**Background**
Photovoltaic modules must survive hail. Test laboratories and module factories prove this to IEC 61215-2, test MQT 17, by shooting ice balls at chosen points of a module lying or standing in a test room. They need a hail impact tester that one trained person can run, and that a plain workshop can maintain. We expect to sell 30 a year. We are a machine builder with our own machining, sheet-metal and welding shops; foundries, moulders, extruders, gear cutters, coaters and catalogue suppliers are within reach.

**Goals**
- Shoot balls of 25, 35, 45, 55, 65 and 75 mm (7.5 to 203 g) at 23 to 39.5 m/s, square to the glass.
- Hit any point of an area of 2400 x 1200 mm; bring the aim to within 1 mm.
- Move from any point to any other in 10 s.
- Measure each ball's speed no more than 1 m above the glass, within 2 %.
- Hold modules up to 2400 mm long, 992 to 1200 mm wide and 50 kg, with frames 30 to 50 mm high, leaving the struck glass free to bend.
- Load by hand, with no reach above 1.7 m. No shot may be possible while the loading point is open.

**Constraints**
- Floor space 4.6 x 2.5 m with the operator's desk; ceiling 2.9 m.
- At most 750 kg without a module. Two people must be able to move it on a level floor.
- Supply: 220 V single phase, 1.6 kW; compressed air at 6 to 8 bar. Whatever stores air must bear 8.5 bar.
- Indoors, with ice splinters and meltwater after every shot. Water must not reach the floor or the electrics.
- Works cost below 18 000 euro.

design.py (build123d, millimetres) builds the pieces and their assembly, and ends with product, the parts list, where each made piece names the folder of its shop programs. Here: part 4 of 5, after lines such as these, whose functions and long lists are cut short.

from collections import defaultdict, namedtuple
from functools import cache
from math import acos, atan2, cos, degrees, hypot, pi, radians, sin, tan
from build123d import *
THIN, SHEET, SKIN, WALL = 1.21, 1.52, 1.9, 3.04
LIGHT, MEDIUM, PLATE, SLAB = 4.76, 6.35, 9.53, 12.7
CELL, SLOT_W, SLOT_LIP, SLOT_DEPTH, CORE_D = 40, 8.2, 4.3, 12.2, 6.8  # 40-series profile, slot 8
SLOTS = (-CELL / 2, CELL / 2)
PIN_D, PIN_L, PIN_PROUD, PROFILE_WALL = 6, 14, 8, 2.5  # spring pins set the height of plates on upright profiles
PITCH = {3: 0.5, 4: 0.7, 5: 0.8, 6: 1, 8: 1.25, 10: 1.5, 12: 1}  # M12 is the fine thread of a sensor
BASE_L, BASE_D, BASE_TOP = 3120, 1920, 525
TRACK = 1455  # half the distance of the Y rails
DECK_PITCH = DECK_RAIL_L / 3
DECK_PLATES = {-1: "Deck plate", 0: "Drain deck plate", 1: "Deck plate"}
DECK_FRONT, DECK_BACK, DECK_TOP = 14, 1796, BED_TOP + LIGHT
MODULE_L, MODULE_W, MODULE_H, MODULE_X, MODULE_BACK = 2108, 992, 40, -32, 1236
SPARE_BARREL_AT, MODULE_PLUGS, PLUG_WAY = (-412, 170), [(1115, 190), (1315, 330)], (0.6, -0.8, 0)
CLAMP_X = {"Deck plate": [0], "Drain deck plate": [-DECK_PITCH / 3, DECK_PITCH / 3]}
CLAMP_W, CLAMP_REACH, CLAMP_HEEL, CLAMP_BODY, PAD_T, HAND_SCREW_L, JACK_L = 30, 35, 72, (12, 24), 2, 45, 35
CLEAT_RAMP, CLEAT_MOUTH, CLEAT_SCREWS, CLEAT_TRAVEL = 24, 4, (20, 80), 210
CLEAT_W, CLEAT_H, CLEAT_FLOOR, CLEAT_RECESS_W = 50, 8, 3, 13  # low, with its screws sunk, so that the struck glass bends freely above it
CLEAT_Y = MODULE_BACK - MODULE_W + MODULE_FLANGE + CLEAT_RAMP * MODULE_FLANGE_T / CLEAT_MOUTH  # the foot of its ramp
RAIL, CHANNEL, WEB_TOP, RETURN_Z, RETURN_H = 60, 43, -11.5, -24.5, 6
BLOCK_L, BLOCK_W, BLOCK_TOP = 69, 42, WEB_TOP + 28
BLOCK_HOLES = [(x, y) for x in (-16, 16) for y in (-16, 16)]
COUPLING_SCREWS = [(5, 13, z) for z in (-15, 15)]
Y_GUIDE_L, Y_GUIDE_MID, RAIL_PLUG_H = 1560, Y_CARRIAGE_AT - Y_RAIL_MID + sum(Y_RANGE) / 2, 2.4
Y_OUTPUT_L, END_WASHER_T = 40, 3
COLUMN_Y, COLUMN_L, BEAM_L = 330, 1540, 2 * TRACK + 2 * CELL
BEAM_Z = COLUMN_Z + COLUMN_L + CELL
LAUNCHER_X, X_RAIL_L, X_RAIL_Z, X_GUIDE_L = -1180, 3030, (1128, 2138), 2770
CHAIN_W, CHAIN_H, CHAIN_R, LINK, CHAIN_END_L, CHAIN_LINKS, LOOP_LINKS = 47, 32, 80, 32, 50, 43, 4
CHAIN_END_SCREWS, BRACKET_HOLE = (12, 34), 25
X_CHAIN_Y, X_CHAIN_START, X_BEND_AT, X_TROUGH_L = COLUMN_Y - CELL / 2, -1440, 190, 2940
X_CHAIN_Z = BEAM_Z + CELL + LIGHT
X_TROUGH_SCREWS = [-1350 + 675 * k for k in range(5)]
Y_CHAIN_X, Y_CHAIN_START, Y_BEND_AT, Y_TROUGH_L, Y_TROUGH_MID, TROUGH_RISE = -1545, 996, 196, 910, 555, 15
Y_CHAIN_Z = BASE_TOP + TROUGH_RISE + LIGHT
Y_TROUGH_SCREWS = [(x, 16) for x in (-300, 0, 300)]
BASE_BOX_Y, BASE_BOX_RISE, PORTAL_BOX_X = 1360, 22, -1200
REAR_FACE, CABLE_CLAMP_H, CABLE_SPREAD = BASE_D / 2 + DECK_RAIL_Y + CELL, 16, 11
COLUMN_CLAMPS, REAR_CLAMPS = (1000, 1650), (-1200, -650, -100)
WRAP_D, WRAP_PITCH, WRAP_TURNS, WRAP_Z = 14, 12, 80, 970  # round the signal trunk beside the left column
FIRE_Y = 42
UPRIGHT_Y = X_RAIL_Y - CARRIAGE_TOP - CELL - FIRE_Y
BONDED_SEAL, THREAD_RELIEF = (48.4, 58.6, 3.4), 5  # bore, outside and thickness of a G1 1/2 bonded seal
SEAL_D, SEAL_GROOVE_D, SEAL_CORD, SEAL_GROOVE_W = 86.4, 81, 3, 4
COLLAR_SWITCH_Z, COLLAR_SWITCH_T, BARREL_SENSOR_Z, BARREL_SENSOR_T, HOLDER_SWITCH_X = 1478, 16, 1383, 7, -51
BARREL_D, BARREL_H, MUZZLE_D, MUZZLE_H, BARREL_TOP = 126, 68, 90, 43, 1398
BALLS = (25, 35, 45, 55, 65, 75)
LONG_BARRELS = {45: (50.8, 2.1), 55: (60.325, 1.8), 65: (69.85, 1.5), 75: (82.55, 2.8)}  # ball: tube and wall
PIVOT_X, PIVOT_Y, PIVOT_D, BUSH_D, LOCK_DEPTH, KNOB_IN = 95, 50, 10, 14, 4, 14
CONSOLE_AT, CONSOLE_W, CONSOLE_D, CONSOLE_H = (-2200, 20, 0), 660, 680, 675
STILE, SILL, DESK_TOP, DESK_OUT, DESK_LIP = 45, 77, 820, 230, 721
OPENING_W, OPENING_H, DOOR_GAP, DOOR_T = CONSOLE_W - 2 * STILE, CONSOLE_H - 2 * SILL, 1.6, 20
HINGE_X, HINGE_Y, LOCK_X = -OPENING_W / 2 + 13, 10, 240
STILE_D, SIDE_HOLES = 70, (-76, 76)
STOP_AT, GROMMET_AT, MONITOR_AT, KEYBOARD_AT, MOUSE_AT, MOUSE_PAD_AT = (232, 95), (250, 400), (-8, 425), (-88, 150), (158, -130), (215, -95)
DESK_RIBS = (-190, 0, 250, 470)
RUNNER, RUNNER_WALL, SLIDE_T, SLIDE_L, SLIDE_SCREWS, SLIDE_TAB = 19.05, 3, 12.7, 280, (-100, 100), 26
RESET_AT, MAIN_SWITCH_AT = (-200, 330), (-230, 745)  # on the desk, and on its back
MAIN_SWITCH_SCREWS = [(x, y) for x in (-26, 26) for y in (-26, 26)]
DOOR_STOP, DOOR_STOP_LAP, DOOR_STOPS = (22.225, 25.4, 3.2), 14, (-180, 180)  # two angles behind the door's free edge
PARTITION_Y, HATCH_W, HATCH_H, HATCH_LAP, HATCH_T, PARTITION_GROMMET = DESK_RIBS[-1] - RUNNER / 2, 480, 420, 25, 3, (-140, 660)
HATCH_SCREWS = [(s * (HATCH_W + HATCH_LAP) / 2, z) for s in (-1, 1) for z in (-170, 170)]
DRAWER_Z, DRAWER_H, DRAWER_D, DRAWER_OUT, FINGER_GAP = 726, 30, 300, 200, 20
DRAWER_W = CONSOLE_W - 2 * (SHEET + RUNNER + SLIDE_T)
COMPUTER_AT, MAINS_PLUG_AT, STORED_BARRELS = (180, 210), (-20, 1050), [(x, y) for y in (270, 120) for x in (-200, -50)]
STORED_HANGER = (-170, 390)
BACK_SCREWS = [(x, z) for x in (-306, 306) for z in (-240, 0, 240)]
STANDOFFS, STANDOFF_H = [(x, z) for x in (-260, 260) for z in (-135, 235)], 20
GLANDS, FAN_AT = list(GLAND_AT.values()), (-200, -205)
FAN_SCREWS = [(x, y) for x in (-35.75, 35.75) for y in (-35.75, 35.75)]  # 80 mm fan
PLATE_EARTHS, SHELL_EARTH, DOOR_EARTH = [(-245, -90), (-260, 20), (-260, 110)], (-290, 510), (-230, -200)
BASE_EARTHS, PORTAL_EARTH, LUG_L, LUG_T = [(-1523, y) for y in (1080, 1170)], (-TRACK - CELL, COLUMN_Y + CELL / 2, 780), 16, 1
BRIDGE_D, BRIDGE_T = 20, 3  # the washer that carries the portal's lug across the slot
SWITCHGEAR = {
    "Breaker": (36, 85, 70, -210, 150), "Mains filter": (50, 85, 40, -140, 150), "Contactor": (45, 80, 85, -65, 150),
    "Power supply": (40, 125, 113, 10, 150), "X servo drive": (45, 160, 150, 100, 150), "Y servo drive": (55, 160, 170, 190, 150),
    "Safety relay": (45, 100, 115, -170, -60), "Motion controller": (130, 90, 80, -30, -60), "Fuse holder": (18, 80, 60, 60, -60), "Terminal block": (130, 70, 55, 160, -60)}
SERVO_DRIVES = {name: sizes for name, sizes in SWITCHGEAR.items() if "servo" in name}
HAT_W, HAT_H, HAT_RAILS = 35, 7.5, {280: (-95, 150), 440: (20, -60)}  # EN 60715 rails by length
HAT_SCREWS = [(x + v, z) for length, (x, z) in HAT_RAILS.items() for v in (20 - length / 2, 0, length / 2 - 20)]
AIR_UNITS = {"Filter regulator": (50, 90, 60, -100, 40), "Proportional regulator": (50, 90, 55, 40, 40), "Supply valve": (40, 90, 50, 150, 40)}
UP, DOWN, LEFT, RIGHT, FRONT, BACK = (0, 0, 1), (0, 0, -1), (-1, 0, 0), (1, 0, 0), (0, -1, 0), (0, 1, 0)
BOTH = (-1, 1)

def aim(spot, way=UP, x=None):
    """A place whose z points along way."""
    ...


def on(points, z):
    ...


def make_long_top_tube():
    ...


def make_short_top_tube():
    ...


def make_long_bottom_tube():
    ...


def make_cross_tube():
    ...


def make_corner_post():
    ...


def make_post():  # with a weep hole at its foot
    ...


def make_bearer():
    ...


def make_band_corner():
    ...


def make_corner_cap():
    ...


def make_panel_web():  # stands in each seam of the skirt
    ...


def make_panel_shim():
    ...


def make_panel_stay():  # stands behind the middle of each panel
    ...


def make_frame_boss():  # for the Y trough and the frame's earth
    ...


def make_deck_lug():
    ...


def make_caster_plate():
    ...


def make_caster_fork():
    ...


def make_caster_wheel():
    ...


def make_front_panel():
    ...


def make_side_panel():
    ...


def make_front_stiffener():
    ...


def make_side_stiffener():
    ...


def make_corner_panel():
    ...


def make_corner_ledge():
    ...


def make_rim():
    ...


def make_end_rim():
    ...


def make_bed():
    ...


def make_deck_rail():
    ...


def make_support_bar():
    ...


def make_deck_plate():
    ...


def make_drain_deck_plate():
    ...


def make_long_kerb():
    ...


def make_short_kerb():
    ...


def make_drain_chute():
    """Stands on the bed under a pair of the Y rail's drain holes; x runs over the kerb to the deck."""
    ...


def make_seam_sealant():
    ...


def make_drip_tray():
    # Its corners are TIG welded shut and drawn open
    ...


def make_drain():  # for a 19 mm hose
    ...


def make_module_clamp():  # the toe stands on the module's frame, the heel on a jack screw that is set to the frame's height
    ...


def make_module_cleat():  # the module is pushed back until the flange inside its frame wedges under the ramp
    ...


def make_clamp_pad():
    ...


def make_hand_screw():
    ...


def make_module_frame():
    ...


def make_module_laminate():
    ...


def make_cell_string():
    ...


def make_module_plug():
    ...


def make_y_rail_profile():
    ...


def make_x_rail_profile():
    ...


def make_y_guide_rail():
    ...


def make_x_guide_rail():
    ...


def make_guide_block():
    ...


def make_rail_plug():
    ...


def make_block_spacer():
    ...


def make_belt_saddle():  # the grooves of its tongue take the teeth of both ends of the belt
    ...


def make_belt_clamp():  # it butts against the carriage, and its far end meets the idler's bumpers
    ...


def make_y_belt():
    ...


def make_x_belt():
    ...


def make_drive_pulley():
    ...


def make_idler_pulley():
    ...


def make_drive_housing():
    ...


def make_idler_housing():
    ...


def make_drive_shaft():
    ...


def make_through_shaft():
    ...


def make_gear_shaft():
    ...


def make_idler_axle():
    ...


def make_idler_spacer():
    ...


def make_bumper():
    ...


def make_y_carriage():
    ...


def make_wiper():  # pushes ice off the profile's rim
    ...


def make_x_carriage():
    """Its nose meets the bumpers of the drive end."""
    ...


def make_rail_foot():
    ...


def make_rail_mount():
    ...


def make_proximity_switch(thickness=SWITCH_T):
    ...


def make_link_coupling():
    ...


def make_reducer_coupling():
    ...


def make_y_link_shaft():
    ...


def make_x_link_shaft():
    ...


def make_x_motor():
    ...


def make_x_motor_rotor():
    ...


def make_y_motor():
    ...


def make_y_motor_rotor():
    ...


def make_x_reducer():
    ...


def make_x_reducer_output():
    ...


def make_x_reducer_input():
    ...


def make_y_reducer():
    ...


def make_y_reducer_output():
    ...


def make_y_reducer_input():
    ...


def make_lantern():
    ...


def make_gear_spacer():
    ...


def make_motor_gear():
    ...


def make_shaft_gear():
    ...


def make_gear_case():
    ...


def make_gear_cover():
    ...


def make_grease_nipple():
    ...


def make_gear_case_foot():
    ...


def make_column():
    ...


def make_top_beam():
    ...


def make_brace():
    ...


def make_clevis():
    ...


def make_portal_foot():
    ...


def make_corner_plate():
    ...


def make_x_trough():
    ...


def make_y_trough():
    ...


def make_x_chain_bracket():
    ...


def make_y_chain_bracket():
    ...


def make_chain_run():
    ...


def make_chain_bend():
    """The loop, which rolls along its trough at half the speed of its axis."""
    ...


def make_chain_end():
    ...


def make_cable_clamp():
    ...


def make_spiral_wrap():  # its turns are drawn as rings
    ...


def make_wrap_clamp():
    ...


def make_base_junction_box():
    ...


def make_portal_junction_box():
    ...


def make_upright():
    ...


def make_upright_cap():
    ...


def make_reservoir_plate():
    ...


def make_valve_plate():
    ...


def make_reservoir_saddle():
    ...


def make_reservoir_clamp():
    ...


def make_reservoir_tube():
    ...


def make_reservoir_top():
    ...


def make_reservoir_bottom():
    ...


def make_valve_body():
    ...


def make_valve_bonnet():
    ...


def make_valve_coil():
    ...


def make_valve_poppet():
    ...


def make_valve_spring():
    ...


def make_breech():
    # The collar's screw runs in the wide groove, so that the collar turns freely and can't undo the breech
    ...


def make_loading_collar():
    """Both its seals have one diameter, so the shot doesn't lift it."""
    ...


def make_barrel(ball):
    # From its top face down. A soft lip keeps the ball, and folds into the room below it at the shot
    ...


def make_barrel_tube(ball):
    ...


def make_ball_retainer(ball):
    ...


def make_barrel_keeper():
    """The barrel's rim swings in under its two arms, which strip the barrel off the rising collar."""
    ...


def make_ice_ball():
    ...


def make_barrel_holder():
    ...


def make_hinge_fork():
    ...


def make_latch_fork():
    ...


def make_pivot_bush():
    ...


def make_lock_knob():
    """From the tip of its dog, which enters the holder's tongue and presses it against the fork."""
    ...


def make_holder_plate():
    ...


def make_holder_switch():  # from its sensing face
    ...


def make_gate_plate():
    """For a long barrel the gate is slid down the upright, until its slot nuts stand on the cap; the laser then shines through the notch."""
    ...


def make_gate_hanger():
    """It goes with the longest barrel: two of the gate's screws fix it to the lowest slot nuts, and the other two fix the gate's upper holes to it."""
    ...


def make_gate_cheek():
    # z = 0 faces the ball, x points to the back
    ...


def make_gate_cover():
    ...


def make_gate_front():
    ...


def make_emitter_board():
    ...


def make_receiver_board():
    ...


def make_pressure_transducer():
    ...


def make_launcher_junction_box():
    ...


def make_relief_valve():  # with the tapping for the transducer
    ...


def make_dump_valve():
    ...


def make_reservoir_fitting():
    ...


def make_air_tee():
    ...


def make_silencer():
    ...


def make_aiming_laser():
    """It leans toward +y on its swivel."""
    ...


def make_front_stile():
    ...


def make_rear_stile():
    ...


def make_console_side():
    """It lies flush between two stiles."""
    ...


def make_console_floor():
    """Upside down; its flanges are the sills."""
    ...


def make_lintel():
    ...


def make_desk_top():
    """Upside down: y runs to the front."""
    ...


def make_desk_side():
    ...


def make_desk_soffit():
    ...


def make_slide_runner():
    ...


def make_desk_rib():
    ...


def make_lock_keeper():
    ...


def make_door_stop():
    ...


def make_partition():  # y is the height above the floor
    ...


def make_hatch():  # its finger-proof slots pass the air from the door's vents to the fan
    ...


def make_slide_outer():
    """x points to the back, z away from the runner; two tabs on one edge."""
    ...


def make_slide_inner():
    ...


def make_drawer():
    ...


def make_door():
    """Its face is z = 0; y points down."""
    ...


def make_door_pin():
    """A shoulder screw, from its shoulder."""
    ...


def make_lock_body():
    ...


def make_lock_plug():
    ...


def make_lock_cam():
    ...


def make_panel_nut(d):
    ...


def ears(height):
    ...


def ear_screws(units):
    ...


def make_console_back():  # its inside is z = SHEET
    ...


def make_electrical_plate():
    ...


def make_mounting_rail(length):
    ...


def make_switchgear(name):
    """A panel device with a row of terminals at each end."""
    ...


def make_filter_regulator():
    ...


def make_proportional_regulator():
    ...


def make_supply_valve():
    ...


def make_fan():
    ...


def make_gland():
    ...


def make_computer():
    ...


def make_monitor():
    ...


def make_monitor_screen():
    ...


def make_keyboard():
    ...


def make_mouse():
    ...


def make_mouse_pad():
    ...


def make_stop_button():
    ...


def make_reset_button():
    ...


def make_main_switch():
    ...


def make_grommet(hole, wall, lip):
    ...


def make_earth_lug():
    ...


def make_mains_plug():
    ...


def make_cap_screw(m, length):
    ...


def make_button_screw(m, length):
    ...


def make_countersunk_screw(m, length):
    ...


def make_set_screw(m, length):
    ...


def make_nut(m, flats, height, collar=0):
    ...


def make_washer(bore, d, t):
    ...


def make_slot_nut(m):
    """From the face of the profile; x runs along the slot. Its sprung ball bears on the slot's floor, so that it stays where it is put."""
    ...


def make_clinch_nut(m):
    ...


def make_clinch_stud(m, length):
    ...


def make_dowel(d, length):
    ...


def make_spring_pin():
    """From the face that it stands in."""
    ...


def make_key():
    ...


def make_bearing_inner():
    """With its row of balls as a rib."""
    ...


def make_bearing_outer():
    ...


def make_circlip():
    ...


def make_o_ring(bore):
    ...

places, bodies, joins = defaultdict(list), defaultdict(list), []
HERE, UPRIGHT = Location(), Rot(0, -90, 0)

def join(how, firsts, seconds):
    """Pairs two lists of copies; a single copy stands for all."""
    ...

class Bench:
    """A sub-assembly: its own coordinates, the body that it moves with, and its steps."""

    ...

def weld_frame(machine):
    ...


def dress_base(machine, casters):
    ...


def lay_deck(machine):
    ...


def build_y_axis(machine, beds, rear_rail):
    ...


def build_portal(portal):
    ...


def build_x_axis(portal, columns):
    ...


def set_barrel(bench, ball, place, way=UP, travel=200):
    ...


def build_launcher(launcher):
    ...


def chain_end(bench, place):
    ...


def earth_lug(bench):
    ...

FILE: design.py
def earth_stud(bench, sheet, t):
    """From the far face of a sheet."""
    join("press", bench.put("Clinch stud M5x12", way=DOWN, travel=20), sheet)  # clinched
    earth_lug(bench.at(Pos(0, 0, t)))
    bench.put("Nut M5", Pos(0, 0, t + 2 * LUG_T), travel=30)


def lay_chains(machine, beds, rear_rail, columns, beam, upright):
    portal, launcher, forward = machine.at(HERE, "portal"), machine.at(HERE, "launcher"), Rot(0, 0, -90)
    portal.put("X trough", Pos(0, X_CHAIN_Y, X_CHAIN_Z - LIGHT))
    portal.bolt("Countersunk screw M5x16", [(x, X_CHAIN_Y, X_CHAIN_Z) for x in X_TROUGH_SCREWS], UP, LIGHT, beam)
    chain_end(portal, Pos(X_CHAIN_START, X_CHAIN_Y, X_CHAIN_Z))
    portal.put("Chain run", Pos(X_CHAIN_START + CHAIN_END_L, X_CHAIN_Y, X_CHAIN_Z))
    portal.put("Chain bend", Pos(X_BEND_AT, X_CHAIN_Y, X_CHAIN_Z), body="X chain loop")
    side, shelf = LAUNCHER_X + CELL, X_CHAIN_Z + 2 * CHAIN_R
    launcher.put("X chain bracket", Pos(side, (X_CHAIN_Y + FIRE_Y + UPRIGHT_Y) / 2, shelf - LIGHT) * forward, way=RIGHT)
    launcher.bolt("Cap screw M8x16", [(side + LIGHT, FIRE_Y + UPRIGHT_Y + y, shelf - LIGHT + 40) for y in SLOTS], RIGHT, LIGHT, upright)
    launcher.drive("Bracket grommet", [(side, X_CHAIN_Y, shelf + CHAIN_H / 2)], LEFT, 40)
    chain_end(launcher, Pos(side + LIGHT + 1, X_CHAIN_Y, shelf))

    trough = machine.at(Pos(Y_CHAIN_X, Y_TROUGH_MID, Y_CHAIN_Z - LIGHT) * forward)
    trough.put("Y trough", way=FRONT)
    trough.drive("Countersunk screw M5x16", on(Y_TROUGH_SCREWS, LIGHT))
    chain_end(machine, Pos(Y_CHAIN_X, Y_CHAIN_START, Y_CHAIN_Z) * forward)
    machine.put("Chain bend", Pos(Y_CHAIN_X, Y_BEND_AT, Y_CHAIN_Z) * forward, way=FRONT, travel=300, body="Y chain loop")
    side, shelf = -TRACK - CELL, Y_CHAIN_Z + 2 * CHAIN_R
    portal.put("Y chain bracket", Pos(side, COLUMN_Y, shelf - LIGHT) * Rot(0, 0, 90), way=LEFT)
    portal.bolt("Cap screw M8x16", [(side - LIGHT, COLUMN_Y + y, shelf - LIGHT + 24) for y in SLOTS], LEFT, LIGHT, columns[0])
    chain_end(portal, Pos(Y_CHAIN_X, COLUMN_Y + CHAIN_END_L / 2, shelf) * forward)
    (earth := portal.at(aim(PORTAL_EARTH, LEFT))).put("Earth bridge washer", travel=30)
    earth_lug(earth.at(Pos(0, 0, BRIDGE_T)))
    earth.bolt("Cap screw M5x16", [(0, 0, BRIDGE_T + 2 * LUG_T)], UP, BRIDGE_T + 2 * LUG_T, columns[0])
    for spot in BASE_EARTHS:
        earth_lug(earth := machine.at(aim((*spot, BASE_TOP + TROUGH_RISE), UP, FRONT)))
        earth.drive("Cap screw M5x10", [(0, 0, 2 * LUG_T)])
    wrap = portal.put("Spiral wrap", Pos(side - CABLE_CLAMP_H / 2, COLUMN_Y - CELL / 2 + CABLE_SPREAD, WRAP_Z), way=LEFT, travel=20)
    for piece, clamp, bar in ([("Wrap clamp", portal.at(aim((side, COLUMN_Y - CELL / 2, z), LEFT)), columns[0]) for z in COLUMN_CLAMPS]
                              + [("Cable clamp", machine.at(aim((x, REAR_FACE, BASE_TOP + CELL / 2), BACK, UP)), rear_rail) for x in REAR_CLAMPS]):
        clamp.put(piece, travel=40)
        clamp.bolt("Cap screw M5x25", [(0, 0, CABLE_CLAMP_H)], UP, CABLE_CLAMP_H, bar)
    join("clamp", ["Wrap clamp-1", "Wrap clamp-2"], wrap)
    for bench, piece, place, ear, bar in ((machine, "Base junction box", aim((-TRACK - 1.5 * CELL, BASE_BOX_Y, BASE_TOP + CELL / 2), LEFT, FRONT), 80, beds[0]),
                                          (portal, "Portal junction box", aim((PORTAL_BOX_X, COLUMN_Y + CELL, BEAM_Z - CELL / 2), BACK), 55, beam)):
        bench.at(place).put(piece, Pos(0, BASE_BOX_RISE * (bench is machine), 0))
        bench.at(place).bolt("Cap screw M5x16", [(s * ear, 0, 5) for s in BOTH], UP, 5, bar)

def load_module(machine):
    stations = [k * DECK_PITCH + x for k, plate in DECK_PLATES.items() for x in CLAMP_X[plate]]
    screws = [(x, CLEAT_Y + y) for x in stations for y in CLEAT_SCREWS]
    machine.put("Module cleat", *[Pos(x, CLEAT_Y, DECK_TOP) for x in stations], travel=60)
    machine.drive("Washer M6", on(screws, DECK_TOP + CLEAT_FLOOR), UP, 30)
    machine.drive("Button screw M6x16", on(screws, DECK_TOP + CLEAT_FLOOR + 1.6))
    module = machine.at(Pos(MODULE_X, MODULE_BACK - MODULE_W / 2, DECK_TOP))
    module.step([module.copy("Module frame"), module.copy("Module laminate"), *[module.copy("Cell string", Pos(170 * (k - 5.5), 0, MODULE_H - 1.5)) for k in range(12)]],
                path=[(0, -CLEAT_RAMP, 0), (0, 0, 30), (0, -1500, 0)])
    join("rests", "Module frame-1", ["Deck plate-1", "Drain deck plate-1", "Deck plate-2"])
    for x in stations:
        clamp = machine.aside(Pos(x, MODULE_BACK, DECK_TOP))
        join("glue", clamp.put("Module clamp"), clamp.put("Clamp pad", Pos(0, -5, MODULE_H - 0.3), way=DOWN))
        clamp.drive(f"Set screw M6x{JACK_L}", [(0, CLAMP_HEEL, JACK_L)])
        machine.take(clamp, UP, 100)
        machine.drive("Hand screw", [(x, MODULE_BACK + CLAMP_REACH, DECK_TOP + CLAMP_BODY[1])], UP, 60)
    join("rests", set_barrel(machine, BALLS[1], Pos(*SPARE_BARREL_AT, DECK_TOP + BARREL_H + MUZZLE_H)), "Drain deck plate-1")
    join("rests", machine.put("Module plug", *[aim((x, y, DECK_TOP + 9), PLUG_WAY, UP) for x, y in MODULE_PLUGS]), "Deck plate-2")


BACK_PANEL = aim((0, CONSOLE_D + SHEET, CONSOLE_H / 2), FRONT)


def build_console(console):
    half, middle = CONSOLE_W / 2, CONSOLE_H / 2
    floor = console.put("Console floor", aim((0, CONSOLE_D / 2, SILL), DOWN))
    console.clinch(4, [(HINGE_X, HINGE_Y, SILL - SHEET)], DOWN, floor)
    earth_stud(console.at(aim((*SHELL_EARTH, SILL - SHEET), UP, BACK)), floor, SHEET)
    sides = [console.put("Console side", aim((s * half, CONSOLE_D / 2, middle), (-s, 0, 0)), way=(s, 0, 0))[0] for s in BOTH]
    fronts, rears = ([console.put(piece, aim((s * half, y, middle), (-s, 0, 0), way), way=(s, 0, 0))[0] for s in BOTH]
                     for piece, y, way in (("Front stile", STILE_D, FRONT), ("Rear stile", CONSOLE_D - STILE_D, BACK)))
    lintels = console.put("Lintel", aim((0, 0, CONSOLE_H - SILL), BACK, LEFT), aim((0, CONSOLE_D, CONSOLE_H - SILL), FRONT))
    console.clinch(4, [(HINGE_X, HINGE_Y, CONSOLE_H - SILL + SHEET)], UP, lintels[0])
    for s, side, *stiles in zip(BOTH, sides, fronts, rears):
        join("weld", floor, [side, *stiles])
        join("weld", side, stiles)
        join("weld", stiles, lintels)
        console.clinch(4, [(x, CONSOLE_D - SHEET, middle + z) for x, z in BACK_SCREWS if x * s > 0], FRONT, stiles[1])
    join("weld", console.put("Lock keeper", Pos((OPENING_W + RUNNER) / 2 + 4, SHEET + RUNNER / 2, middle) * UPRIGHT, way=BACK), fronts[1])
    heel = (OPENING_W / 2 - DOOR_STOP_LAP + DOOR_STOP[1], SHEET + DOOR_STOP[0])
    join("weld", console.put("Door stop", *[aim((*heel, middle + z), LEFT, DOWN) for z in DOOR_STOPS], way=BACK), fronts[1])
    wall, hatch_screws = console.at(aim((0, PARTITION_Y, 0), FRONT)), [(x, middle + z) for x, z in HATCH_SCREWS]
    partition = wall.put("Partition", way=BACK, travel=800)
    wall.clinch(4, on(hatch_screws, 0), DOWN, partition)
    join("weld", partition, sides + floor)

    desk = console.aside()
    top = desk.put("Desk top", aim((0, 0, DESK_TOP), DOWN))
    cheeks = desk.put("Desk side", aim((-half, 0, CONSOLE_H), RIGHT), aim((half - SHEET, 0, CONSOLE_H), RIGHT), way=DOWN)
    slide_y, slide_z = DRAWER_D / 2 - DESK_OUT + 10, DRAWER_Z + DRAWER_H / 2
    switch_screws = [(MAIN_SWITCH_AT[0] + x, MAIN_SWITCH_AT[1] + z) for x, z in MAIN_SWITCH_SCREWS]
    desk.clinch(4, [(x, CONSOLE_D - SHEET, z) for x, z in switch_screws], FRONT, top)
    join("weld", cheeks, top)
    for rib in desk.put("Desk rib", *[Pos(0, y, DESK_TOP - SHEET - RUNNER / 2) for y in DESK_RIBS], way=DOWN):
        join("weld", rib, cheeks + top)
    join("weld", cheeks, desk.put("Slide runner", *[aim((s * (half - SHEET - RUNNER / 2), slide_y, slide_z + SLIDE_TAB), (-s, 0, 0)) for s in BOTH], way=DOWN))
    join("weld", cheeks, desk.put("Desk soffit", Pos(0, 0, CONSOLE_H) * Rot(-degrees(atan2(DESK_LIP - CONSOLE_H, DESK_OUT - SHEET)), 0, 0), way=DOWN))
    console.take(desk)
    join("weld", cheeks, sides)
    for s in BOTH:
        seat = (s * (half - SHEET - RUNNER), slide_y, slide_z)
        slide = console.at(aim(seat, (-s, 0, 0), (0, -s, 0)))
        slide.step([slide.copy("Slide outer"), console.copy("Slide inner", aim(seat, (-s, 0, 0)), "drawer")], path=[(0, 0, 250), (-s * 300, 0, 0), (0, -400, 0), (s * 700, 0, 0)])
        slide.drive("Button screw M3x8", [(x, SLIDE_TAB, 2) for x in SLIDE_SCREWS])
    console.put("Drawer", Pos(0, slide_y - 12, DRAWER_Z), way=FRONT, travel=400, body="drawer")
    for s in BOTH:
        console.drive("Button screw M4x8", [(s * (DRAWER_W / 2 - SHEET), slide_y + y, slide_z) for y in SLIDE_SCREWS], (-s, 0, 0), body="drawer")

    top = console.at(Pos(0, 0, DESK_TOP))
    for piece, spot in (("Stop button", STOP_AT), ("Reset button", RESET_AT)):
        top.put(piece, Pos(*spot))
        top.step([top.copy("Stop button nut", Pos(*spot, -SHEET - 4))], path=[(0, 0, -400), (0, -800, 0)])
    wall.put("Desk grommet", Pos(*PARTITION_GROMMET, SHEET), travel=60)
    wall.put("Hatch", Pos(0, middle, SHEET), travel=800)
    wall.drive("Button screw M4x8", on(hatch_screws, SHEET + HATCH_T))
    join("rests", console.put("Computer", Pos(*COMPUTER_AT, SILL), way=FRONT, travel=800), floor)
    join("rests", console.put("Gate hanger", aim((*STORED_HANGER, SILL), UP, BACK), way=FRONT, travel=800), floor)
    for ball, spot in zip(LONG_BARRELS, STORED_BARRELS):
        join("rests", set_barrel(console, ball, aim((*spot, SILL), DOWN), FRONT, 800), floor)

    door = console.aside(HERE, "door")
    leaf = door.put("Door", aim((0, 0, middle), BACK))
    earth_stud(door.at(aim((DOOR_EARTH[0], 0, middle + DOOR_EARTH[1]), BACK, UP)), leaf, SHEET)
    lock = door.at(aim((LOCK_X, 0, middle), FRONT))
    lock.step([lock.copy("Lock body"), lock.copy("Lock plug", HERE, "lock cam")])
    lock.put("Lock nut", Pos(0, 0, -SHEET - 4), way=DOWN)
    console.take(door, FRONT)
    console.step([console.copy("Lock cam", aim((LOCK_X, 0, middle), FRONT), "lock cam")],
                 path=[(0, 20, 0), (-220, 0, 0), (0, 60, 0), (0, 0, DRAWER_Z + DRAWER_H + FINGER_GAP / 2 - middle), (0, -500, 0)])
    console.put("Door washer", Pos(HINGE_X, HINGE_Y, SILL), way=FRONT)
    for z, way in ((SILL, UP), (CONSOLE_H - SILL, DOWN)):
        console.drive("Door pin", [(HINGE_X, HINGE_Y, z)], way, 30)

    console.drive("Main switch", [(MAIN_SWITCH_AT[0], CONSOLE_D, MAIN_SWITCH_AT[1])], BACK, 100)
    console.drive("Button screw M4x8", [(x, CONSOLE_D + 3, z) for x, z in switch_screws], BACK)
    top.put("Desk grommet", Pos(*GROMMET_AT))
    join("rests", top.step([top.copy("Monitor", Pos(*MONITOR_AT)), top.copy("Monitor screen", Pos(*MONITOR_AT))])[0], "Desk top-1")
    join("rests", top.put("Keyboard", Pos(*KEYBOARD_AT)) + top.put("Mouse pad", Pos(*MOUSE_PAD_AT)), "Desk top-1")
    join("rests", top.put("Mouse", Pos(*MOUSE_AT, 3) * Rot(0, 0, -12)), "Mouse pad-1")

    back = console.aside(BACK_PANEL)
    sheet = back.put("Console back")
    join("press", back.put("Standoff", *[Pos(*spot) for spot in STANDOFFS], way=DOWN), sheet)  # clinched
    back.clinch(4, on(ear_screws(AIR_UNITS), SHEET), UP, sheet)
    back.put("Fan", Pos(*FAN_AT, SHEET))
    back.drive("Button screw M4x12", [(FAN_AT[0] + x, FAN_AT[1] + y, 0) for x, y in FAN_SCREWS], DOWN)
    back.drive("Gland", on(GLANDS, 0), DOWN, 40)
    back.drive("Gland nut", on(GLANDS, SHEET), UP, 40)
    chassis = back.aside(Pos(0, 0, STANDOFF_H))
    plate = chassis.put("Electrical plate")
    chassis.clinch(4, on(HAT_SCREWS + ear_screws(SERVO_DRIVES), 0), DOWN, plate)
    for spot in PLATE_EARTHS:
        earth_stud(chassis.at(aim((*spot, 0), UP, BACK)), plate, WALL)
    back.take(chassis, UP, 100)
    back.drive("Cap screw M5x10", on(STANDOFFS, STANDOFF_H + WALL))
    face = back.at(Pos(0, 0, STANDOFF_H + WALL))
    rails = {z: face.put(f"Mounting rail {length}", Pos(x, z, 0)) for length, (x, z) in HAT_RAILS.items()}
    face.drive("Button screw M4x8", on(HAT_SCREWS, 1))
    for piece, (w, h, d, x, z) in SWITCHGEAR.items():
        if piece not in SERVO_DRIVES:
            join("snap", face.put(piece, Pos(x, z, 0)), rails[z])
    for units, z, way, x_way in ((SERVO_DRIVES, STANDOFF_H + WALL, UP, RIGHT), (AIR_UNITS, 0, DOWN, LEFT)):
        for piece, (w, h, d, x, y) in units.items():
            device = back.at(aim((x, y, z), way, x_way))
            device.put(piece, travel=200)
            device.drive("Button screw M4x10", [(0, v, 3) for v in ears(h)])
    console.take(back, BACK)
    console.at(BACK_PANEL).drive("Button screw M4x8", on(BACK_SCREWS, 0), DOWN)
    console.put("Mains plug", Pos(*MAINS_PLUG_AT))


machine = Bench()
dress_base(machine, list(weld_frame(machine)))
beds, rear_rail = lay_deck(machine)
build_y_axis(machine, beds, rear_rail)
columns, beam = build_portal(machine.at(HERE, "portal"))
build_x_axis(machine.at(HERE, "portal"), columns)
FIRING_LINE, CONSOLE = Pos(LAUNCHER_X, FIRE_Y, 0), Pos(*CONSOLE_AT)
lay_chains(machine, beds, rear_rail, columns, beam, build_launcher(machine.at(FIRING_LINE, "launcher")))
load_module(machine)
build_console(machine.at(CONSOLE))


def copies(piece, shape):
    return [place * shape for place in places[piece]]


if __name__ == "__main__":
    assembly = Compound(children=[
        *copies("Long bottom tube", make_long_bottom_tube()),  # Long bottom tube
        *copies("Cross tube", make_cross_tube()),  # Cross tube
        *copies("Corner post", make_corner_post()),  # Corner post
        *copies("Post", make_post()),  # Post
        *copies("Long top tube", make_long_top_tube()),  # Long top tube
        *copies("Short top tube", make_short_top_tube()),  # Short top tube
        *copies("Bearer", make_bearer()),  # Bearer
        *copies("Band corner", make_band_corner()),  # Band corner
        *copies("Corner cap", make_corner_cap()),  # Corner cap
        *copies("Deck lug", make_deck_lug()),  # Deck lug
        *copies("Panel web", make_panel_web()),  # Panel web
        *copies("Panel stay", make_panel_stay()),  # Panel stay
        *copies("Frame boss", make_frame_boss()),  # Frame boss
        *copies("Caster plate", make_caster_plate()),  # Caster plate
        *copies("Caster fork", make_caster_fork()),  # Caster fork
        *copies("Caster wheel", make_caster_wheel()),  # Caster wheel
        *copies("Thread lock screw M8x12", make_cap_screw(8, 12)),  # Thread lock screw M8x12
        *copies("Corner panel", make_corner_panel()),  # Corner panel
        *copies("Corner ledge", make_corner_ledge()),  # Corner ledge
        *copies("Clinch nut M6", make_clinch_nut(6)),  # Clinch nut M6
        *copies("Front panel", make_front_panel()),  # Front panel
        *copies("Front stiffener", make_front_stiffener()),  # Front stiffener
        *copies("Panel shim", make_panel_shim()),  # Panel shim
        *copies("Cap screw M6x16", make_cap_screw(6, 16)),  # Cap screw M6x16
        *copies("Nut M6", make_nut(6, 10, 5.2)),  # Nut M6
        *copies("Rim", make_rim()),  # Rim
        *copies("Cap screw M5x10", make_cap_screw(5, 10)),  # Cap screw M5x10
        *copies("Side panel", make_side_panel()),  # Side panel
        *copies("Side stiffener", make_side_stiffener()),  # Side stiffener
        *copies("End rim", make_end_rim()),  # End rim
        places["Drip tray"][0] * make_drip_tray(),  # Drip tray-1
        places["Drain"][0] * make_drain(),  # Drain-1
        *copies("Bed", make_bed()),  # Bed
        *copies("Deck rail", make_deck_rail()),  # Deck rail
        *copies("Support bar", make_support_bar()),  # Support bar
        *copies("Slot nut M8", make_slot_nut(8)),  # Slot nut M8
        *copies("Cap screw M8x16", make_cap_screw(8, 16)),  # Cap screw M8x16
        *copies("Cap screw M8x20", make_cap_screw(8, 20)),  # Cap screw M8x20
        *copies("Deck plate", make_deck_plate()),  # Deck plate
        *copies("Slot nut M5", make_slot_nut(5)),  # Slot nut M5
        *copies("Countersunk screw M5x16", make_countersunk_screw(5, 16)),  # Countersunk screw M5x16
        places["Drain deck plate"][0] * make_drain_deck_plate(),  # Drain deck plate-1
        *copies("Seam sealant", make_seam_sealant()),  # Seam sealant
        *copies("Long kerb", make_long_kerb()),  # Long kerb
        *copies("Short kerb", make_short_kerb()),  # Short kerb
        *copies("Drain chute", make_drain_chute()),  # Drain chute
        *copies("Y rail profile", make_y_rail_profile()),  # Y rail profile
        *copies("Y guide rail", make_y_guide_rail()),  # Y guide rail
        *copies("Cap screw M5x16", make_cap_screw(5, 16)),  # Cap screw M5x16
        *copies("Guide block", make_guide_block()),  # Guide block
        *copies("Rail plug", make_rail_plug()),  # Rail plug
        *copies("Thread lock screw M5x30", make_cap_screw(5, 30)),  # Thread lock screw M5x30
        *copies("Belt saddle", make_belt_saddle()),  # Belt saddle
        *copies("Block spacer", make_block_spacer()),  # Block spacer
        *copies("Drive housing", make_drive_housing()),  # Drive housing
        *copies("Drive pulley", make_drive_pulley()),  # Drive pulley
        *copies("Drive shaft", make_drive_shaft()),  # Drive shaft
        *copies("Key", make_key()),  # Key
        *copies("Bearing inner ring", make_bearing_inner()),  # Bearing inner ring
        *copies("Bearing outer ring", make_bearing_outer()),  # Bearing outer ring
        *copies("Circlip", make_circlip()),  # Circlip
        *copies("Thread lock set screw M5x10", make_set_screw(5, 10)),  # Thread lock set screw M5x10
        *copies("Idler housing", make_idler_housing()),  # Idler housing
        *copies("Idler pulley", make_idler_pulley()),  # Idler pulley
        *copies("Idler spacer", make_idler_spacer()),  # Idler spacer
        *copies("Idler axle", make_idler_axle()),  # Idler axle
        *copies("Thread lock screw M6x45", make_cap_screw(6, 45)),  # Thread lock screw M6x45
        *copies("Bumper", make_bumper()),  # Bumper
        *copies("Cap screw M5x90", make_cap_screw(5, 90)),  # Cap screw M5x90
        *copies("Y carriage", make_y_carriage()),  # Y carriage
        *copies("Y belt", make_y_belt()),  # Y belt
        *copies("Belt clamp", make_belt_clamp()),  # Belt clamp
        *copies("Cap screw M4x30", make_cap_screw(4, 30)),  # Cap screw M4x30
        *copies("Button screw M4x12", make_button_screw(4, 12)),  # Button screw M4x12
        *copies("Wiper", make_wiper()),  # Wiper
        *copies("Rail foot", make_rail_foot()),  # Rail foot
        *copies("Cap screw M5x20", make_cap_screw(5, 20)),  # Cap screw M5x20
        *copies("Y link shaft", make_y_link_shaft()),  # Y link shaft
        *copies("Link coupling", make_link_coupling()),  # Link coupling
        places["Gear case"][0] * make_gear_case(),  # Gear case-1
        places["Grease nipple"][0] * make_grease_nipple(),  # Grease nipple-1
        *copies("Dowel 5x20", make_dowel(5, 20)),  # Dowel 5x20
        places["Gear shaft"][0] * make_gear_shaft(),  # Gear shaft-1
        places["Shaft gear"][0] * make_shaft_gear(),  # Shaft gear-1
        places["Gear cover"][0] * make_gear_cover(),  # Gear cover-1
        places["Y reducer"][0] * make_y_reducer(),  # Y reducer-1
        places["Y reducer output"][0] * make_y_reducer_output(),  # Y reducer output-1
        places["Y reducer input"][0] * make_y_reducer_input(),  # Y reducer input-1
        *copies("Cap screw M6x20", make_cap_screw(6, 20)),  # Cap screw M6x20
        places["Gear spacer"][0] * make_gear_spacer(),  # Gear spacer-1
        places["Motor gear"][0] * make_motor_gear(),  # Motor gear-1
        places["Shaft end washer"][0] * make_washer(6.6, 26, END_WASHER_T),  # Shaft end washer-1
        places["Thread lock screw M6x16"][0] * make_cap_screw(6, 16),  # Thread lock screw M6x16-1
        places["Y motor"][0] * make_y_motor(),  # Y motor-1
        places["Y motor rotor"][0] * make_y_motor_rotor(),  # Y motor rotor-1
        *copies("Cap screw M4x12", make_cap_screw(4, 12)),  # Cap screw M4x12
        places["Gear case foot"][0] * make_gear_case_foot(),  # Gear case foot-1
        *copies("Cap screw M8x40", make_cap_screw(8, 40)),  # Cap screw M8x40
        *copies("Proximity switch", make_proximity_switch()),  # Proximity switch
        *copies("Cap screw M4x16", make_cap_screw(4, 16)),  # Cap screw M4x16
        *copies("Column", make_column()),  # Column
        *copies("Portal foot", make_portal_foot()),  # Portal foot
        *copies("Spring pin", make_spring_pin()),  # Spring pin
        *copies("Countersunk screw M8x30", make_countersunk_screw(8, 30)),  # Countersunk screw M8x30
        places["Top beam"][0] * make_top_beam(),  # Top beam-1
        *copies("Corner plate", make_corner_plate()),  # Corner plate
        *copies("Clevis", make_clevis()),  # Clevis
        *copies("Cap screw M8x30", make_cap_screw(8, 30)),  # Cap screw M8x30
        *copies("Brace", make_brace()),  # Brace
        *copies("Cap screw M8x65", make_cap_screw(8, 65)),  # Cap screw M8x65
        *copies("Lock nut M8", make_nut(8, 13, 6.8, 2.4)),  # Lock nut M8
        *copies("X rail profile", make_x_rail_profile()),  # X rail profile
        *copies("X guide rail", make_x_guide_rail()),  # X guide rail
        places["Through shaft"][0] * make_through_shaft(),  # Through shaft-1
        *copies("X carriage", make_x_carriage()),  # X carriage
        *copies("X belt", make_x_belt()),  # X belt
        *copies("Rail mount", make_rail_mount()),  # Rail mount
        *copies("Countersunk screw M5x20", make_countersunk_screw(5, 20)),  # Countersunk screw M5x20
        places["Reducer coupling"][0] * make_reducer_coupling(),  # Reducer coupling-1
        places["Lantern"][0] * make_lantern(),  # Lantern-1
        places["X reducer"][0] * make_x_reducer(),  # X reducer-1
        places["X reducer output"][0] * make_x_reducer_output(),  # X reducer output-1
        places["X reducer input"][0] * make_x_reducer_input(),  # X reducer input-1
        places["X motor"][0] * make_x_motor(),  # X motor-1
        places["X motor rotor"][0] * make_x_motor_rotor(),  # X motor rotor-1
        places["X link shaft"][0] * make_x_link_shaft(),  # X link shaft-1
        places["Upright"][0] * make_upright(),  # Upright-1
        *copies("Thread lock screw M8x22", make_cap_screw(8, 22)),  # Thread lock screw M8x22
        *copies("Upright cap", make_upright_cap()),  # Upright cap
        *copies("Button screw M8x25", make_button_screw(8, 25)),  # Button screw M8x25
        places["Air tee"][0] * make_air_tee(),  # Air tee-1
        places["Silencer"][0] * make_silencer(),  # Silencer-1
        places["Aiming laser"][0] * make_aiming_laser(),  # Aiming laser-1
        places["Gate plate"][0] * make_gate_plate(),  # Gate plate-1
        *copies("Countersunk screw M8x20", make_countersunk_screw(8, 20)),  # Countersunk screw M8x20
        *copies("Gate cheek", make_gate_cheek()),  # Gate cheek
        places["Emitter board"][0] * make_emitter_board(),  # Emitter board-1
        *copies("Button screw M3x8", make_button_screw(3, 8)),  # Button screw M3x8
        *copies("Gate cover", make_gate_cover()),  # Gate cover
        places["Receiver board"][0] * make_receiver_board(),  # Receiver board-1
        places["Gate front"][0] * make_gate_front(),  # Gate front-1
        *copies("Button screw M5x12", make_button_screw(5, 12)),  # Button screw M5x12
        places["Holder plate"][0] * make_holder_plate(),  # Holder plate-1
        places["Hinge fork"][0] * make_hinge_fork(),  # Hinge fork-1
        places["Latch fork"][0] * make_latch_fork(),  # Latch fork-1
        *copies("Thread lock screw M6x20", make_cap_screw(6, 20)),  # Thread lock screw M6x20
        places["Barrel holder"][0] * make_barrel_holder(),  # Barrel holder-1
        places["Pivot bush"][0] * make_pivot_bush(),  # Pivot bush-1
        places["Pivot pin"][0] * make_dowel(PIVOT_D, 55),  # Pivot pin-1
        places["Lock knob"][0] * make_lock_knob(),  # Lock knob-1
        places["Barrel 25"][0] * make_barrel(25),  # Barrel 25-1
        places["Ball retainer 25"][0] * make_ball_retainer(25),  # Ball retainer 25-1
        places["Ice ball"][0] * make_ice_ball(),  # Ice ball-1
        places["Valve plate"][0] * make_valve_plate(),  # Valve plate-1
        *copies("Thread lock screw M8x20", make_cap_screw(8, 20)),  # Thread lock screw M8x20
        places["Dump valve"][0] * make_dump_valve(),  # Dump valve-1
        places["Launcher junction box"][0] * make_launcher_junction_box(),  # Launcher junction box-1
        places["Reservoir plate"][0] * make_reservoir_plate(),  # Reservoir plate-1
        places["Relief valve"][0] * make_relief_valve(),  # Relief valve-1
        places["Pressure transducer"][0] * make_pressure_transducer(),  # Pressure transducer-1
        places["Collar switch"][0] * make_proximity_switch(COLLAR_SWITCH_T),  # Collar switch-1
        places["Barrel sensor"][0] * make_proximity_switch(BARREL_SENSOR_T),  # Barrel sensor-1
        *copies("Cap screw M4x10", make_cap_screw(4, 10)),  # Cap screw M4x10
        places["Holder switch"][0] * make_holder_switch(),  # Holder switch-1
        places["Holder switch nut"][0] * make_panel_nut(12),  # Holder switch nut-1
        places["Barrel keeper"][0] * make_barrel_keeper(),  # Barrel keeper-1
        places["Reservoir tube"][0] * make_reservoir_tube(),  # Reservoir tube-1
        places["Reservoir top"][0] * make_reservoir_top(),  # Reservoir top-1
        places["Reservoir bottom"][0] * make_reservoir_bottom(),  # Reservoir bottom-1
        places["Reservoir fitting"][0] * make_reservoir_fitting(),  # Reservoir fitting-1
        places["Valve body"][0] * make_valve_body(),  # Valve body-1
        places["Valve bonnet"][0] * make_valve_bonnet(),  # Valve bonnet-1
        places["Valve coil"][0] * make_valve_coil(),  # Valve coil-1
        places["Valve poppet"][0] * make_valve_poppet(),  # Valve poppet-1
        places["Valve spring"][0] * make_valve_spring(),  # Valve spring-1
        places["Breech"][0] * make_breech(),  # Breech-1
        *copies("Collar seal", make_o_ring(SEAL_GROOVE_D)),  # Collar seal
        places["Loading collar"][0] * make_loading_collar(),  # Loading collar-1
        places["Thread lock set screw M5x12"][0] * make_set_screw(5, 12),  # Thread lock set screw M5x12-1
        *copies("Bonded seal", make_washer(*BONDED_SEAL)),  # Bonded seal
        places["Reservoir saddle"][0] * make_reservoir_saddle(),  # Reservoir saddle-1
        places["Reservoir clamp"][0] * make_reservoir_clamp(),  # Reservoir clamp-1
        *copies("Thread lock screw M8x50", make_cap_screw(8, 50)),  # Thread lock screw M8x50
        *copies("Thread lock screw M8x25", make_cap_screw(8, 25)),  # Thread lock screw M8x25
        places["X trough"][0] * make_x_trough(),  # X trough-1
        *copies("Chain end", make_chain_end()),  # Chain end
        *copies("Button screw M4x8", make_button_screw(4, 8)),  # Button screw M4x8
        places["Chain run"][0] * make_chain_run(),  # Chain run-1
        *copies("Chain bend", make_chain_bend()),  # Chain bend
        places["X chain bracket"][0] * make_x_chain_bracket(),  # X chain bracket-1
        places["Bracket grommet"][0] * make_grommet(BRACKET_HOLE, LIGHT, 0.9),  # Bracket grommet-1
        places["Y trough"][0] * make_y_trough(),  # Y trough-1
        places["Y chain bracket"][0] * make_y_chain_bracket(),  # Y chain bracket-1
        *copies("Earth lock washer", make_washer(5.3, 10, LUG_T)),  # Earth lock washer
        *copies("Earth lug", make_earth_lug()),  # Earth lug
        places["Earth bridge washer"][0] * make_washer(5.3, BRIDGE_D, BRIDGE_T),  # Earth bridge washer-1
        *copies("Cable clamp", make_cable_clamp()),  # Cable clamp
        places["Spiral wrap"][0] * make_spiral_wrap(),  # Spiral wrap-1
        *copies("Wrap clamp", make_wrap_clamp()),  # Wrap clamp
        *copies("Cap screw M5x25", make_cap_screw(5, 25)),  # Cap screw M5x25
        places["Base junction box"][0] * make_base_junction_box(),  # Base junction box-1
        places["Portal junction box"][0] * make_portal_junction_box(),  # Portal junction box-1
        places["Module frame"][0] * make_module_frame(),  # Module frame-1
        places["Module laminate"][0] * make_module_laminate(),  # Module laminate-1
        *copies("Cell string", make_cell_string()),  # Cell string
        *copies("Module clamp", make_module_clamp()),  # Module clamp
        *copies("Clamp pad", make_clamp_pad()),  # Clamp pad
        *copies("Hand screw", make_hand_screw()),  # Hand screw
        *copies("Set screw M6x35", make_set_screw(6, JACK_L)),  # Set screw M6x35
        *copies("Module cleat", make_module_cleat()),  # Module cleat
        *copies("Washer M6", make_washer(6.4, 12, 1.6)),  # Washer M6
        *copies("Button screw M6x16", make_button_screw(6, 16)),  # Button screw M6x16
        places["Barrel 35"][0] * make_barrel(35),  # Barrel 35-1
        places["Ball retainer 35"][0] * make_ball_retainer(35),  # Ball retainer 35-1
        *copies("Module plug", make_module_plug()),  # Module plug
        places["Console floor"][0] * make_console_floor(),  # Console floor-1
        *copies("Clinch nut M4", make_clinch_nut(4)),  # Clinch nut M4
        *copies("Clinch stud M5x12", make_clinch_stud(5, 12)),  # Clinch stud M5x12
        *copies("Nut M5", make_nut(5, 8, 4.7)),  # Nut M5
        *copies("Console side", make_console_side()),  # Console side
        *copies("Front stile", make_front_stile()),  # Front stile
        *copies("Rear stile", make_rear_stile()),  # Rear stile
        *copies("Lintel", make_lintel()),  # Lintel
        places["Lock keeper"][0] * make_lock_keeper(),  # Lock keeper-1
        *copies("Door stop", make_door_stop()),  # Door stop
        places["Partition"][0] * make_partition(),  # Partition-1
        places["Hatch"][0] * make_hatch(),  # Hatch-1
        places["Desk top"][0] * make_desk_top(),  # Desk top-1
        *copies("Desk side", make_desk_side()),  # Desk side
        *copies("Desk rib", make_desk_rib()),  # Desk rib
        *copies("Slide runner", make_slide_runner()),  # Slide runner
        places["Desk soffit"][0] * make_desk_soffit(),  # Desk soffit-1
        *copies("Slide outer", make_slide_outer()),  # Slide outer
        *copies("Slide inner", make_slide_inner()),  # Slide inner
        places["Drawer"][0] * make_drawer(),  # Drawer-1
        places["Door"][0] * make_door(),  # Door-1
        places["Lock body"][0] * make_lock_body(),  # Lock body-1
        places["Lock plug"][0] * make_lock_plug(),  # Lock plug-1
        places["Lock nut"][0] * make_panel_nut(19),  # Lock nut-1
        places["Lock cam"][0] * make_lock_cam(),  # Lock cam-1
        places["Door washer"][0] * make_washer(6.4, 12, DOOR_GAP),  # Door washer-1
        *copies("Door pin", make_door_pin()),  # Door pin
        places["Stop button"][0] * make_stop_button(),  # Stop button-1
        places["Reset button"][0] * make_reset_button(),  # Reset button-1
        *copies("Stop button nut", make_panel_nut(22)),  # Stop button nut
        places["Main switch"][0] * make_main_switch(),  # Main switch-1
        *copies("Desk grommet", make_grommet(40, SHEET, 3)),  # Desk grommet
        places["Monitor"][0] * make_monitor(),  # Monitor-1
        places["Monitor screen"][0] * make_monitor_screen(),  # Monitor screen-1
        places["Keyboard"][0] * make_keyboard(),  # Keyboard-1
        places["Mouse pad"][0] * make_mouse_pad(),  # Mouse pad-1
        places["Mouse"][0] * make_mouse(),  # Mouse-1
        places["Computer"][0] * make_computer(),  # Computer-1
        places["Barrel 45"][0] * make_barrel(45),  # Barrel 45-1
        places["Barrel tube 45"][0] * make_barrel_tube(45),  # Barrel tube 45-1
        places["Ball retainer 45"][0] * make_ball_retainer(45),  # Ball retainer 45-1
        places["Barrel 55"][0] * make_barrel(55),  # Barrel 55-1
        places["Barrel tube 55"][0] * make_barrel_tube(55),  # Barrel tube 55-1
        places["Ball retainer 55"][0] * make_ball_retainer(55),  # Ball retainer 55-1
        places["Barrel 65"][0] * make_barrel(65),  # Barrel 65-1
        places["Barrel tube 65"][0] * make_barrel_tube(65),  # Barrel tube 65-1
        places["Ball retainer 65"][0] * make_ball_retainer(65),  # Ball retainer 65-1
        places["Barrel 75"][0] * make_barrel(75),  # Barrel 75-1
        places["Barrel tube 75"][0] * make_barrel_tube(75),  # Barrel tube 75-1
        places["Ball retainer 75"][0] * make_ball_retainer(75),  # Ball retainer 75-1
        places["Gate hanger"][0] * make_gate_hanger(),  # Gate hanger-1
        places["Console back"][0] * make_console_back(),  # Console back-1
        *copies("Standoff", make_washer(5, 7.1, STANDOFF_H)),  # Standoff
        places["Fan"][0] * make_fan(),  # Fan-1
        *copies("Gland", make_gland()),  # Gland
        *copies("Gland nut", make_panel_nut(20)),  # Gland nut
        places["Electrical plate"][0] * make_electrical_plate(),  # Electrical plate-1
        places["Mounting rail 280"][0] * make_mounting_rail(280),  # Mounting rail 280-1
        places["Mounting rail 440"][0] * make_mounting_rail(440),  # Mounting rail 440-1
        places["Breaker"][0] * make_switchgear("Breaker"),  # Breaker-1
        places["Mains filter"][0] * make_switchgear("Mains filter"),  # Mains filter-1
        places["Contactor"][0] * make_switchgear("Contactor"),  # Contactor-1
        places["Power supply"][0] * make_switchgear("Power supply"),  # Power supply-1
        places["Safety relay"][0] * make_switchgear("Safety relay"),  # Safety relay-1
        places["Motion controller"][0] * make_switchgear("Motion controller"),  # Motion controller-1
        places["Fuse holder"][0] * make_switchgear("Fuse holder"),  # Fuse holder-1
        places["Terminal block"][0] * make_switchgear("Terminal block"),  # Terminal block-1
        places["X servo drive"][0] * make_switchgear("X servo drive"),  # X servo drive-1
        *copies("Button screw M4x10", make_button_screw(4, 10)),  # Button screw M4x10
        places["Y servo drive"][0] * make_switchgear("Y servo drive"),  # Y servo drive-1
        places["Filter regulator"][0] * make_filter_regulator(),  # Filter regulator-1
        places["Proportional regulator"][0] * make_proportional_regulator(),  # Proportional regulator-1
        places["Supply valve"][0] * make_supply_valve(),  # Supply valve-1
        places["Mains plug"][0] * make_mains_plug(),  # Mains plug-1
    ])

    STEEL, SHEET_STEEL, STAINLESS, SHAFT_STEEL = "mild steel S235", "steel DC01", "stainless steel 304", "steel C45"
    MACHINED, EXTRUDED, BENDING = "aluminium 6061-T6", "aluminium 6063-T6", "aluminium 5052-H32"
    BLUE, WHITE, GREY, BRIGHT, BLACK = "#14206e paint", "#e9eae4 paint", "#a3a3a0 paint", "aluminium", "black anodised"

    def made(material, finish, *names):
        return {name: {"folder": name.lower().replace(" ", "_"), "material": material, "finish": finish} for name in names}

    def threads(d, spots, way, depth, male=False, pitch=None):
        return [{"male": male, "d": d, "pitch": pitch or PITCH[d], "from": list(s), "to": list(Vector(s) - Vector(way) * depth)} for s in spots]

    def stud(d, length, pitch=None):
        return threads(d, [(0, 0, 0)], UP, length, True, pitch)

    def bought(name, finish, material, grams=None, **more):
        return {"bought": name, "finish": finish, "material": material, **({"grams": grams} if grams else {}), **more}

    X_MOTOR = "AC servo motor 220 V 400 W, 1.27 N m, 3000 rpm, 60 mm flange, with 17-bit encoder"
    Y_MOTOR = "AC servo motor 220 V 750 W, 2.39 N m, 3000 rpm, 80 mm flange, with 17-bit encoder"
    X_REDUCER, Y_REDUCER = "planetary reducer, 62 mm square flange, 5:1", "planetary reducer PLE80, 10:1"
    VALVE, CHAIN = "force-piloted solenoid valve G1 1/2, Cv 29, open in 30 ms, 0 to 10 bar, 24 V 20 W", "drag chain 25 x 38, R80"
    CASTER, MODULE = "swivel castor 100 mm, 300 kg, with brake", "photovoltaic module, 72 cells"
    LOCK, SLIDE, MONITOR, STOP = "cam lock 19 mm", "ball drawer slide 27 x 280", "monitor 22 inch, 220 V 20 W", "emergency stop button 22 mm, two NC contacts"
    STANDARDS = {"Cap screw": "ISO4762", "Thread lock screw": "ISO4762", "Button screw": "ISO7380", "Countersunk screw": "ISO10642", "Thread lock set screw": "ISO4026",
                 "Set screw": "ISO4026", "Washer": "ISO7089", "Nut": "ISO4032", "Lock nut": "ISO7040", "Clinch nut": "CLINCH", "Clinch stud": "STUD", "Dowel": "ISO2338"}

    pieces = {
        **made(STEEL, BLUE, "Long top tube", "Short top tube", "Long bottom tube", "Cross tube", "Corner post", "Post", "Bearer", "Band corner",
               "Corner cap", "Panel web", "Panel stay", "Frame boss", "Deck lug", "Caster plate"),
        **made(STEEL, WHITE, "Front stiffener", "Side stiffener"),
        **made(EXTRUDED, WHITE, "Rim", "End rim"),
        **made(SHEET_STEEL, WHITE, "Front panel", "Side panel", "Corner panel", "Corner ledge"),
        **made(SHEET_STEEL, GREY, "Console side", "Front stile", "Rear stile", "Console floor", "Lintel", "Desk top", "Desk side", "Desk soffit", "Drawer", "Door", "Console back", "Partition"),
        **made("PC V0", "clear", "Hatch"),
        **made(STEEL, GREY, "Slide runner", "Desk rib", "Lock keeper", "Door stop"),
        **made("galvanised steel DX51D", "zinc steel", "Electrical plate", "Panel shim"),
        **made(STAINLESS, "stainless steel", "Drip tray", "Drain"),
        **made(STAINLESS, "blackened steel", "Reservoir tube", "Reservoir top", "Reservoir bottom"),
        **made(BENDING, "white paint", "Deck plate", "Drain deck plate"),
        **made(BENDING, BRIGHT, "Gate cover", "Gate front"),
        **made(EXTRUDED, BRIGHT, "Bed", "Deck rail", "Support bar", "Column", "Top beam", "Brace", "Upright", "X trough", "Y trough", "Gear case foot", "Y chain bracket",
               "Long kerb", "Short kerb"),
        **made(EXTRUDED, BLACK, "Y rail profile", "X chain bracket"),
        **made(EXTRUDED, "black paint", "X rail profile"),
        **made(MACHINED, BLACK, "Drive housing", "Idler housing", "X carriage", "Y carriage", "Rail foot", "Portal foot", "Lantern", "Gear case",
               "Gear cover", "Module clamp", "Belt saddle", "Block spacer", "Belt clamp", "Module cleat"),
        **made(MACHINED, BRIGHT, "Idler spacer", "Gear spacer", "Rail mount", "Clevis", "Corner plate", "Upright cap", "Reservoir plate", "Valve plate", "Reservoir saddle",
               "Reservoir clamp", "Breech", "Loading collar", "Barrel holder", "Barrel keeper", "Hinge fork", "Latch fork", "Holder plate", "Gate plate", "Gate hanger", "Gate cheek",
               "Drain chute"),
        **made(SHAFT_STEEL, "blackened steel", "Drive shaft", "Through shaft", "Gear shaft", "Idler axle"),
        **made(SHAFT_STEEL, "zinc steel", "X link shaft", "Y link shaft"),
        **made("alloy steel 42CrMo4", "steel", "Motor gear", "Shaft gear"),
        **made("acetal (POM)", "black plastic", "Wiper", *[f"Barrel {ball}" for ball in BALLS if ball not in LONG_BARRELS]),
        **made(MACHINED, BLACK, *[f"Barrel {ball}" for ball in LONG_BARRELS]),
        **made(EXTRUDED, BLACK, *[f"Barrel tube {ball}" for ball in LONG_BARRELS]),
        **made("phosphor bronze", "bronze", "Pivot bush"),
        **made("brass C360", "brass", "Lock knob"),
        **made("rubber EPDM", "black rubber", "Clamp pad"),
        **made("silicone", "white rubber", *[f"Ball retainer {ball}" for ball in BALLS]),  # 50 Shore A
        **made("FR4", "green plastic", "Emitter board", "Receiver board"),

        **{name: {"bought": f"{STANDARDS[kind]} {size}"} for name in places for kind, _, size in [name.rpartition(" ")] if kind in STANDARDS},
        **{f"Slot nut M{m}": bought(f"T-slot nut with spring ball, slot 8, M{m}", "zinc steel", "steel", threads=threads(m, [(0, 0, -2.5)], UP, 8.5)) for m in (5, 8)},
        "Collar seal": {"bought": f"ORING {SEAL_GROOVE_D}x{SEAL_CORD}", "material": "rubber NBR"},  # 50 Shore A, with silicone grease
        "Bonded seal": bought("bonded sealing washer G1 1/2, self-centring, steel with an NBR lip", "zinc steel", "steel"),
        "Pivot pin": {"bought": "ISO2338 10x55"},
        "Door washer": {"bought": "NYLON M6"},
        "Standoff": {"bought": f"STANDOFF M5x{STANDOFF_H}"},
        "Bearing inner ring": {"bought": "BEARING 6202"},
        "Bearing outer ring": {"bought": "BEARING 6202"},
        "Circlip": bought("circlip DIN 472 35 x 1.5", "blackened steel", "spring steel", flexible=True),
        "Shaft end washer": bought("shaft end washer 6.6 x 26 x 3", "steel", "steel"),
        "Earth lug": bought("crimped ring terminal M5, sized to its lead", "tin", "copper"),
        "Earth lock washer": bought("serrated lock washer DIN 6798 A 5.3", "zinc steel", "steel"),
        "Bracket grommet": bought(f"rubber grommet for a {BRACKET_HOLE} mm hole", "black rubber", "rubber"),
        "Key": bought("parallel key DIN 6885 A 6 x 6 x 18", "steel", "steel"),
        "Spring pin": bought(f"spring pin ISO 8752 {PIN_D} x {PIN_L}", "blackened steel", "spring steel"),
        "Earth bridge washer": bought("toothed contact washer 5.3 x 20 x 3, for anodised profiles", "zinc steel", "steel"),
        "Rail plug": bought("bolt hole cap C5 for profile rails", "green plastic", "acetal (POM)"),
        "Grease nipple": bought("grease nipple DIN 71412 A, M6", "zinc steel", "steel", threads=stud(6, 5.5)),
        "Seam sealant": bought("bead of silicone sealant", "white rubber", "silicone"),
        "Cable clamp": bought("twin cable clamp for 6 to 8 mm", "light grey plastic", "PA6"),
        "Wrap clamp": bought(f"twin cable clamp for 8 and {WRAP_D} mm", "light grey plastic", "PA6"),
        "Spiral wrap": bought(f"spiral cable wrap {WRAP_D} x {WRAP_TURNS * WRAP_PITCH}", "#a9b0d0 plastic", "LDPE"),
        "Hand screw": bought(f"star knob screw M6 x {HAND_SCREW_L}", "black plastic", "steel", 20, threads=stud(6, HAND_SCREW_L)),
        "Door pin": bought("shoulder screw 6 x 4, M4, with thread lock", "steel", "steel", threads=stud(4, 6)),
        "Caster fork": bought(CASTER, "zinc steel", "steel", 1100),
        "Caster wheel": bought(CASTER, "black plastic", "PA6", 400),

        "X guide rail": bought(f"profile rail size 20, EGR20 x {X_GUIDE_L}", "blackened steel", "steel"),
        "Y guide rail": bought(f"profile rail size 20, EGR20 x {Y_GUIDE_L}, black chromed against rust", "blackened steel", "steel"),
        "Guide block": bought("linear guide ball block size 20, EGH20CA, preload class ZA, with end and bottom wipers and an angled grease nipple", "steel", "steel", 240, threads=threads(5, on(BLOCK_HOLES, BLOCK_TOP - WEB_TOP), UP, 8)),
        "X belt": bought("toothed belt HTD 5M, 25 wide, polyurethane with steel cords, open length 6375", "black rubber", "TPU", 760),
        "Y belt": bought("toothed belt HTD 5M, 25 wide, polyurethane with steel cords, open length 3695", "black rubber", "TPU", 440),
        "Drive pulley": bought("toothed pulley HTD 5M, 32 teeth, bore 18 with keyway", "aluminium", "aluminium", threads=threads(5, [(-22, 0, 0)], LEFT, 13)),
        "Idler pulley": bought("toothed idler pulley HTD 5M, 32 teeth, bored 35", "aluminium", "aluminium"),
        "Bumper": bought("polyurethane bumper 12 x 8 with M4 stud", "#e0502a plastic", "TPU", threads=stud(4, 8)),
        "Proximity switch": bought("inductive proximity switch 24 V, 8 mm on all metals, PNP", "light grey plastic", "PBT", 40),
        "Collar switch": bought("inductive safety switch 24 V, 5 mm on aluminium, two OSSD outputs, PL d", "light grey plastic", "PBT", 45),
        "Holder switch": bought("inductive safety switch M12 x 1, 24 V, 2 mm on aluminium, two OSSD outputs, PL d", "nickel", "brass", 35,
                                threads=threads(12, [(0, 0, 40)], UP, 40, True)),
        "Barrel sensor": bought("flat capacitive proximity sensor 24 V, 6 mm on acetal, PNP", "black plastic", "PBT", 20),
        **{name: bought(f"jaw coupling 40 x 50 with clamp hubs, bores {bores}", "dark grey paint", "aluminium", 130,
                        threads=threads(5, [(-0.75, y, z) for x, y, z in COUPLING_SCREWS], RIGHT, 12))
           for name, bores in (("Link coupling", "14 and 5/8 inch"), ("Reducer coupling", "14 and 14"))},
        "X motor": bought(X_MOTOR, "black paint", "aluminium", 1100),
        "X motor rotor": bought(X_MOTOR, "steel", "steel", 450),
        "Y motor": bought(Y_MOTOR, "black paint", "aluminium", 2100),
        "Y motor rotor": bought(Y_MOTOR, "steel", "steel", 850),
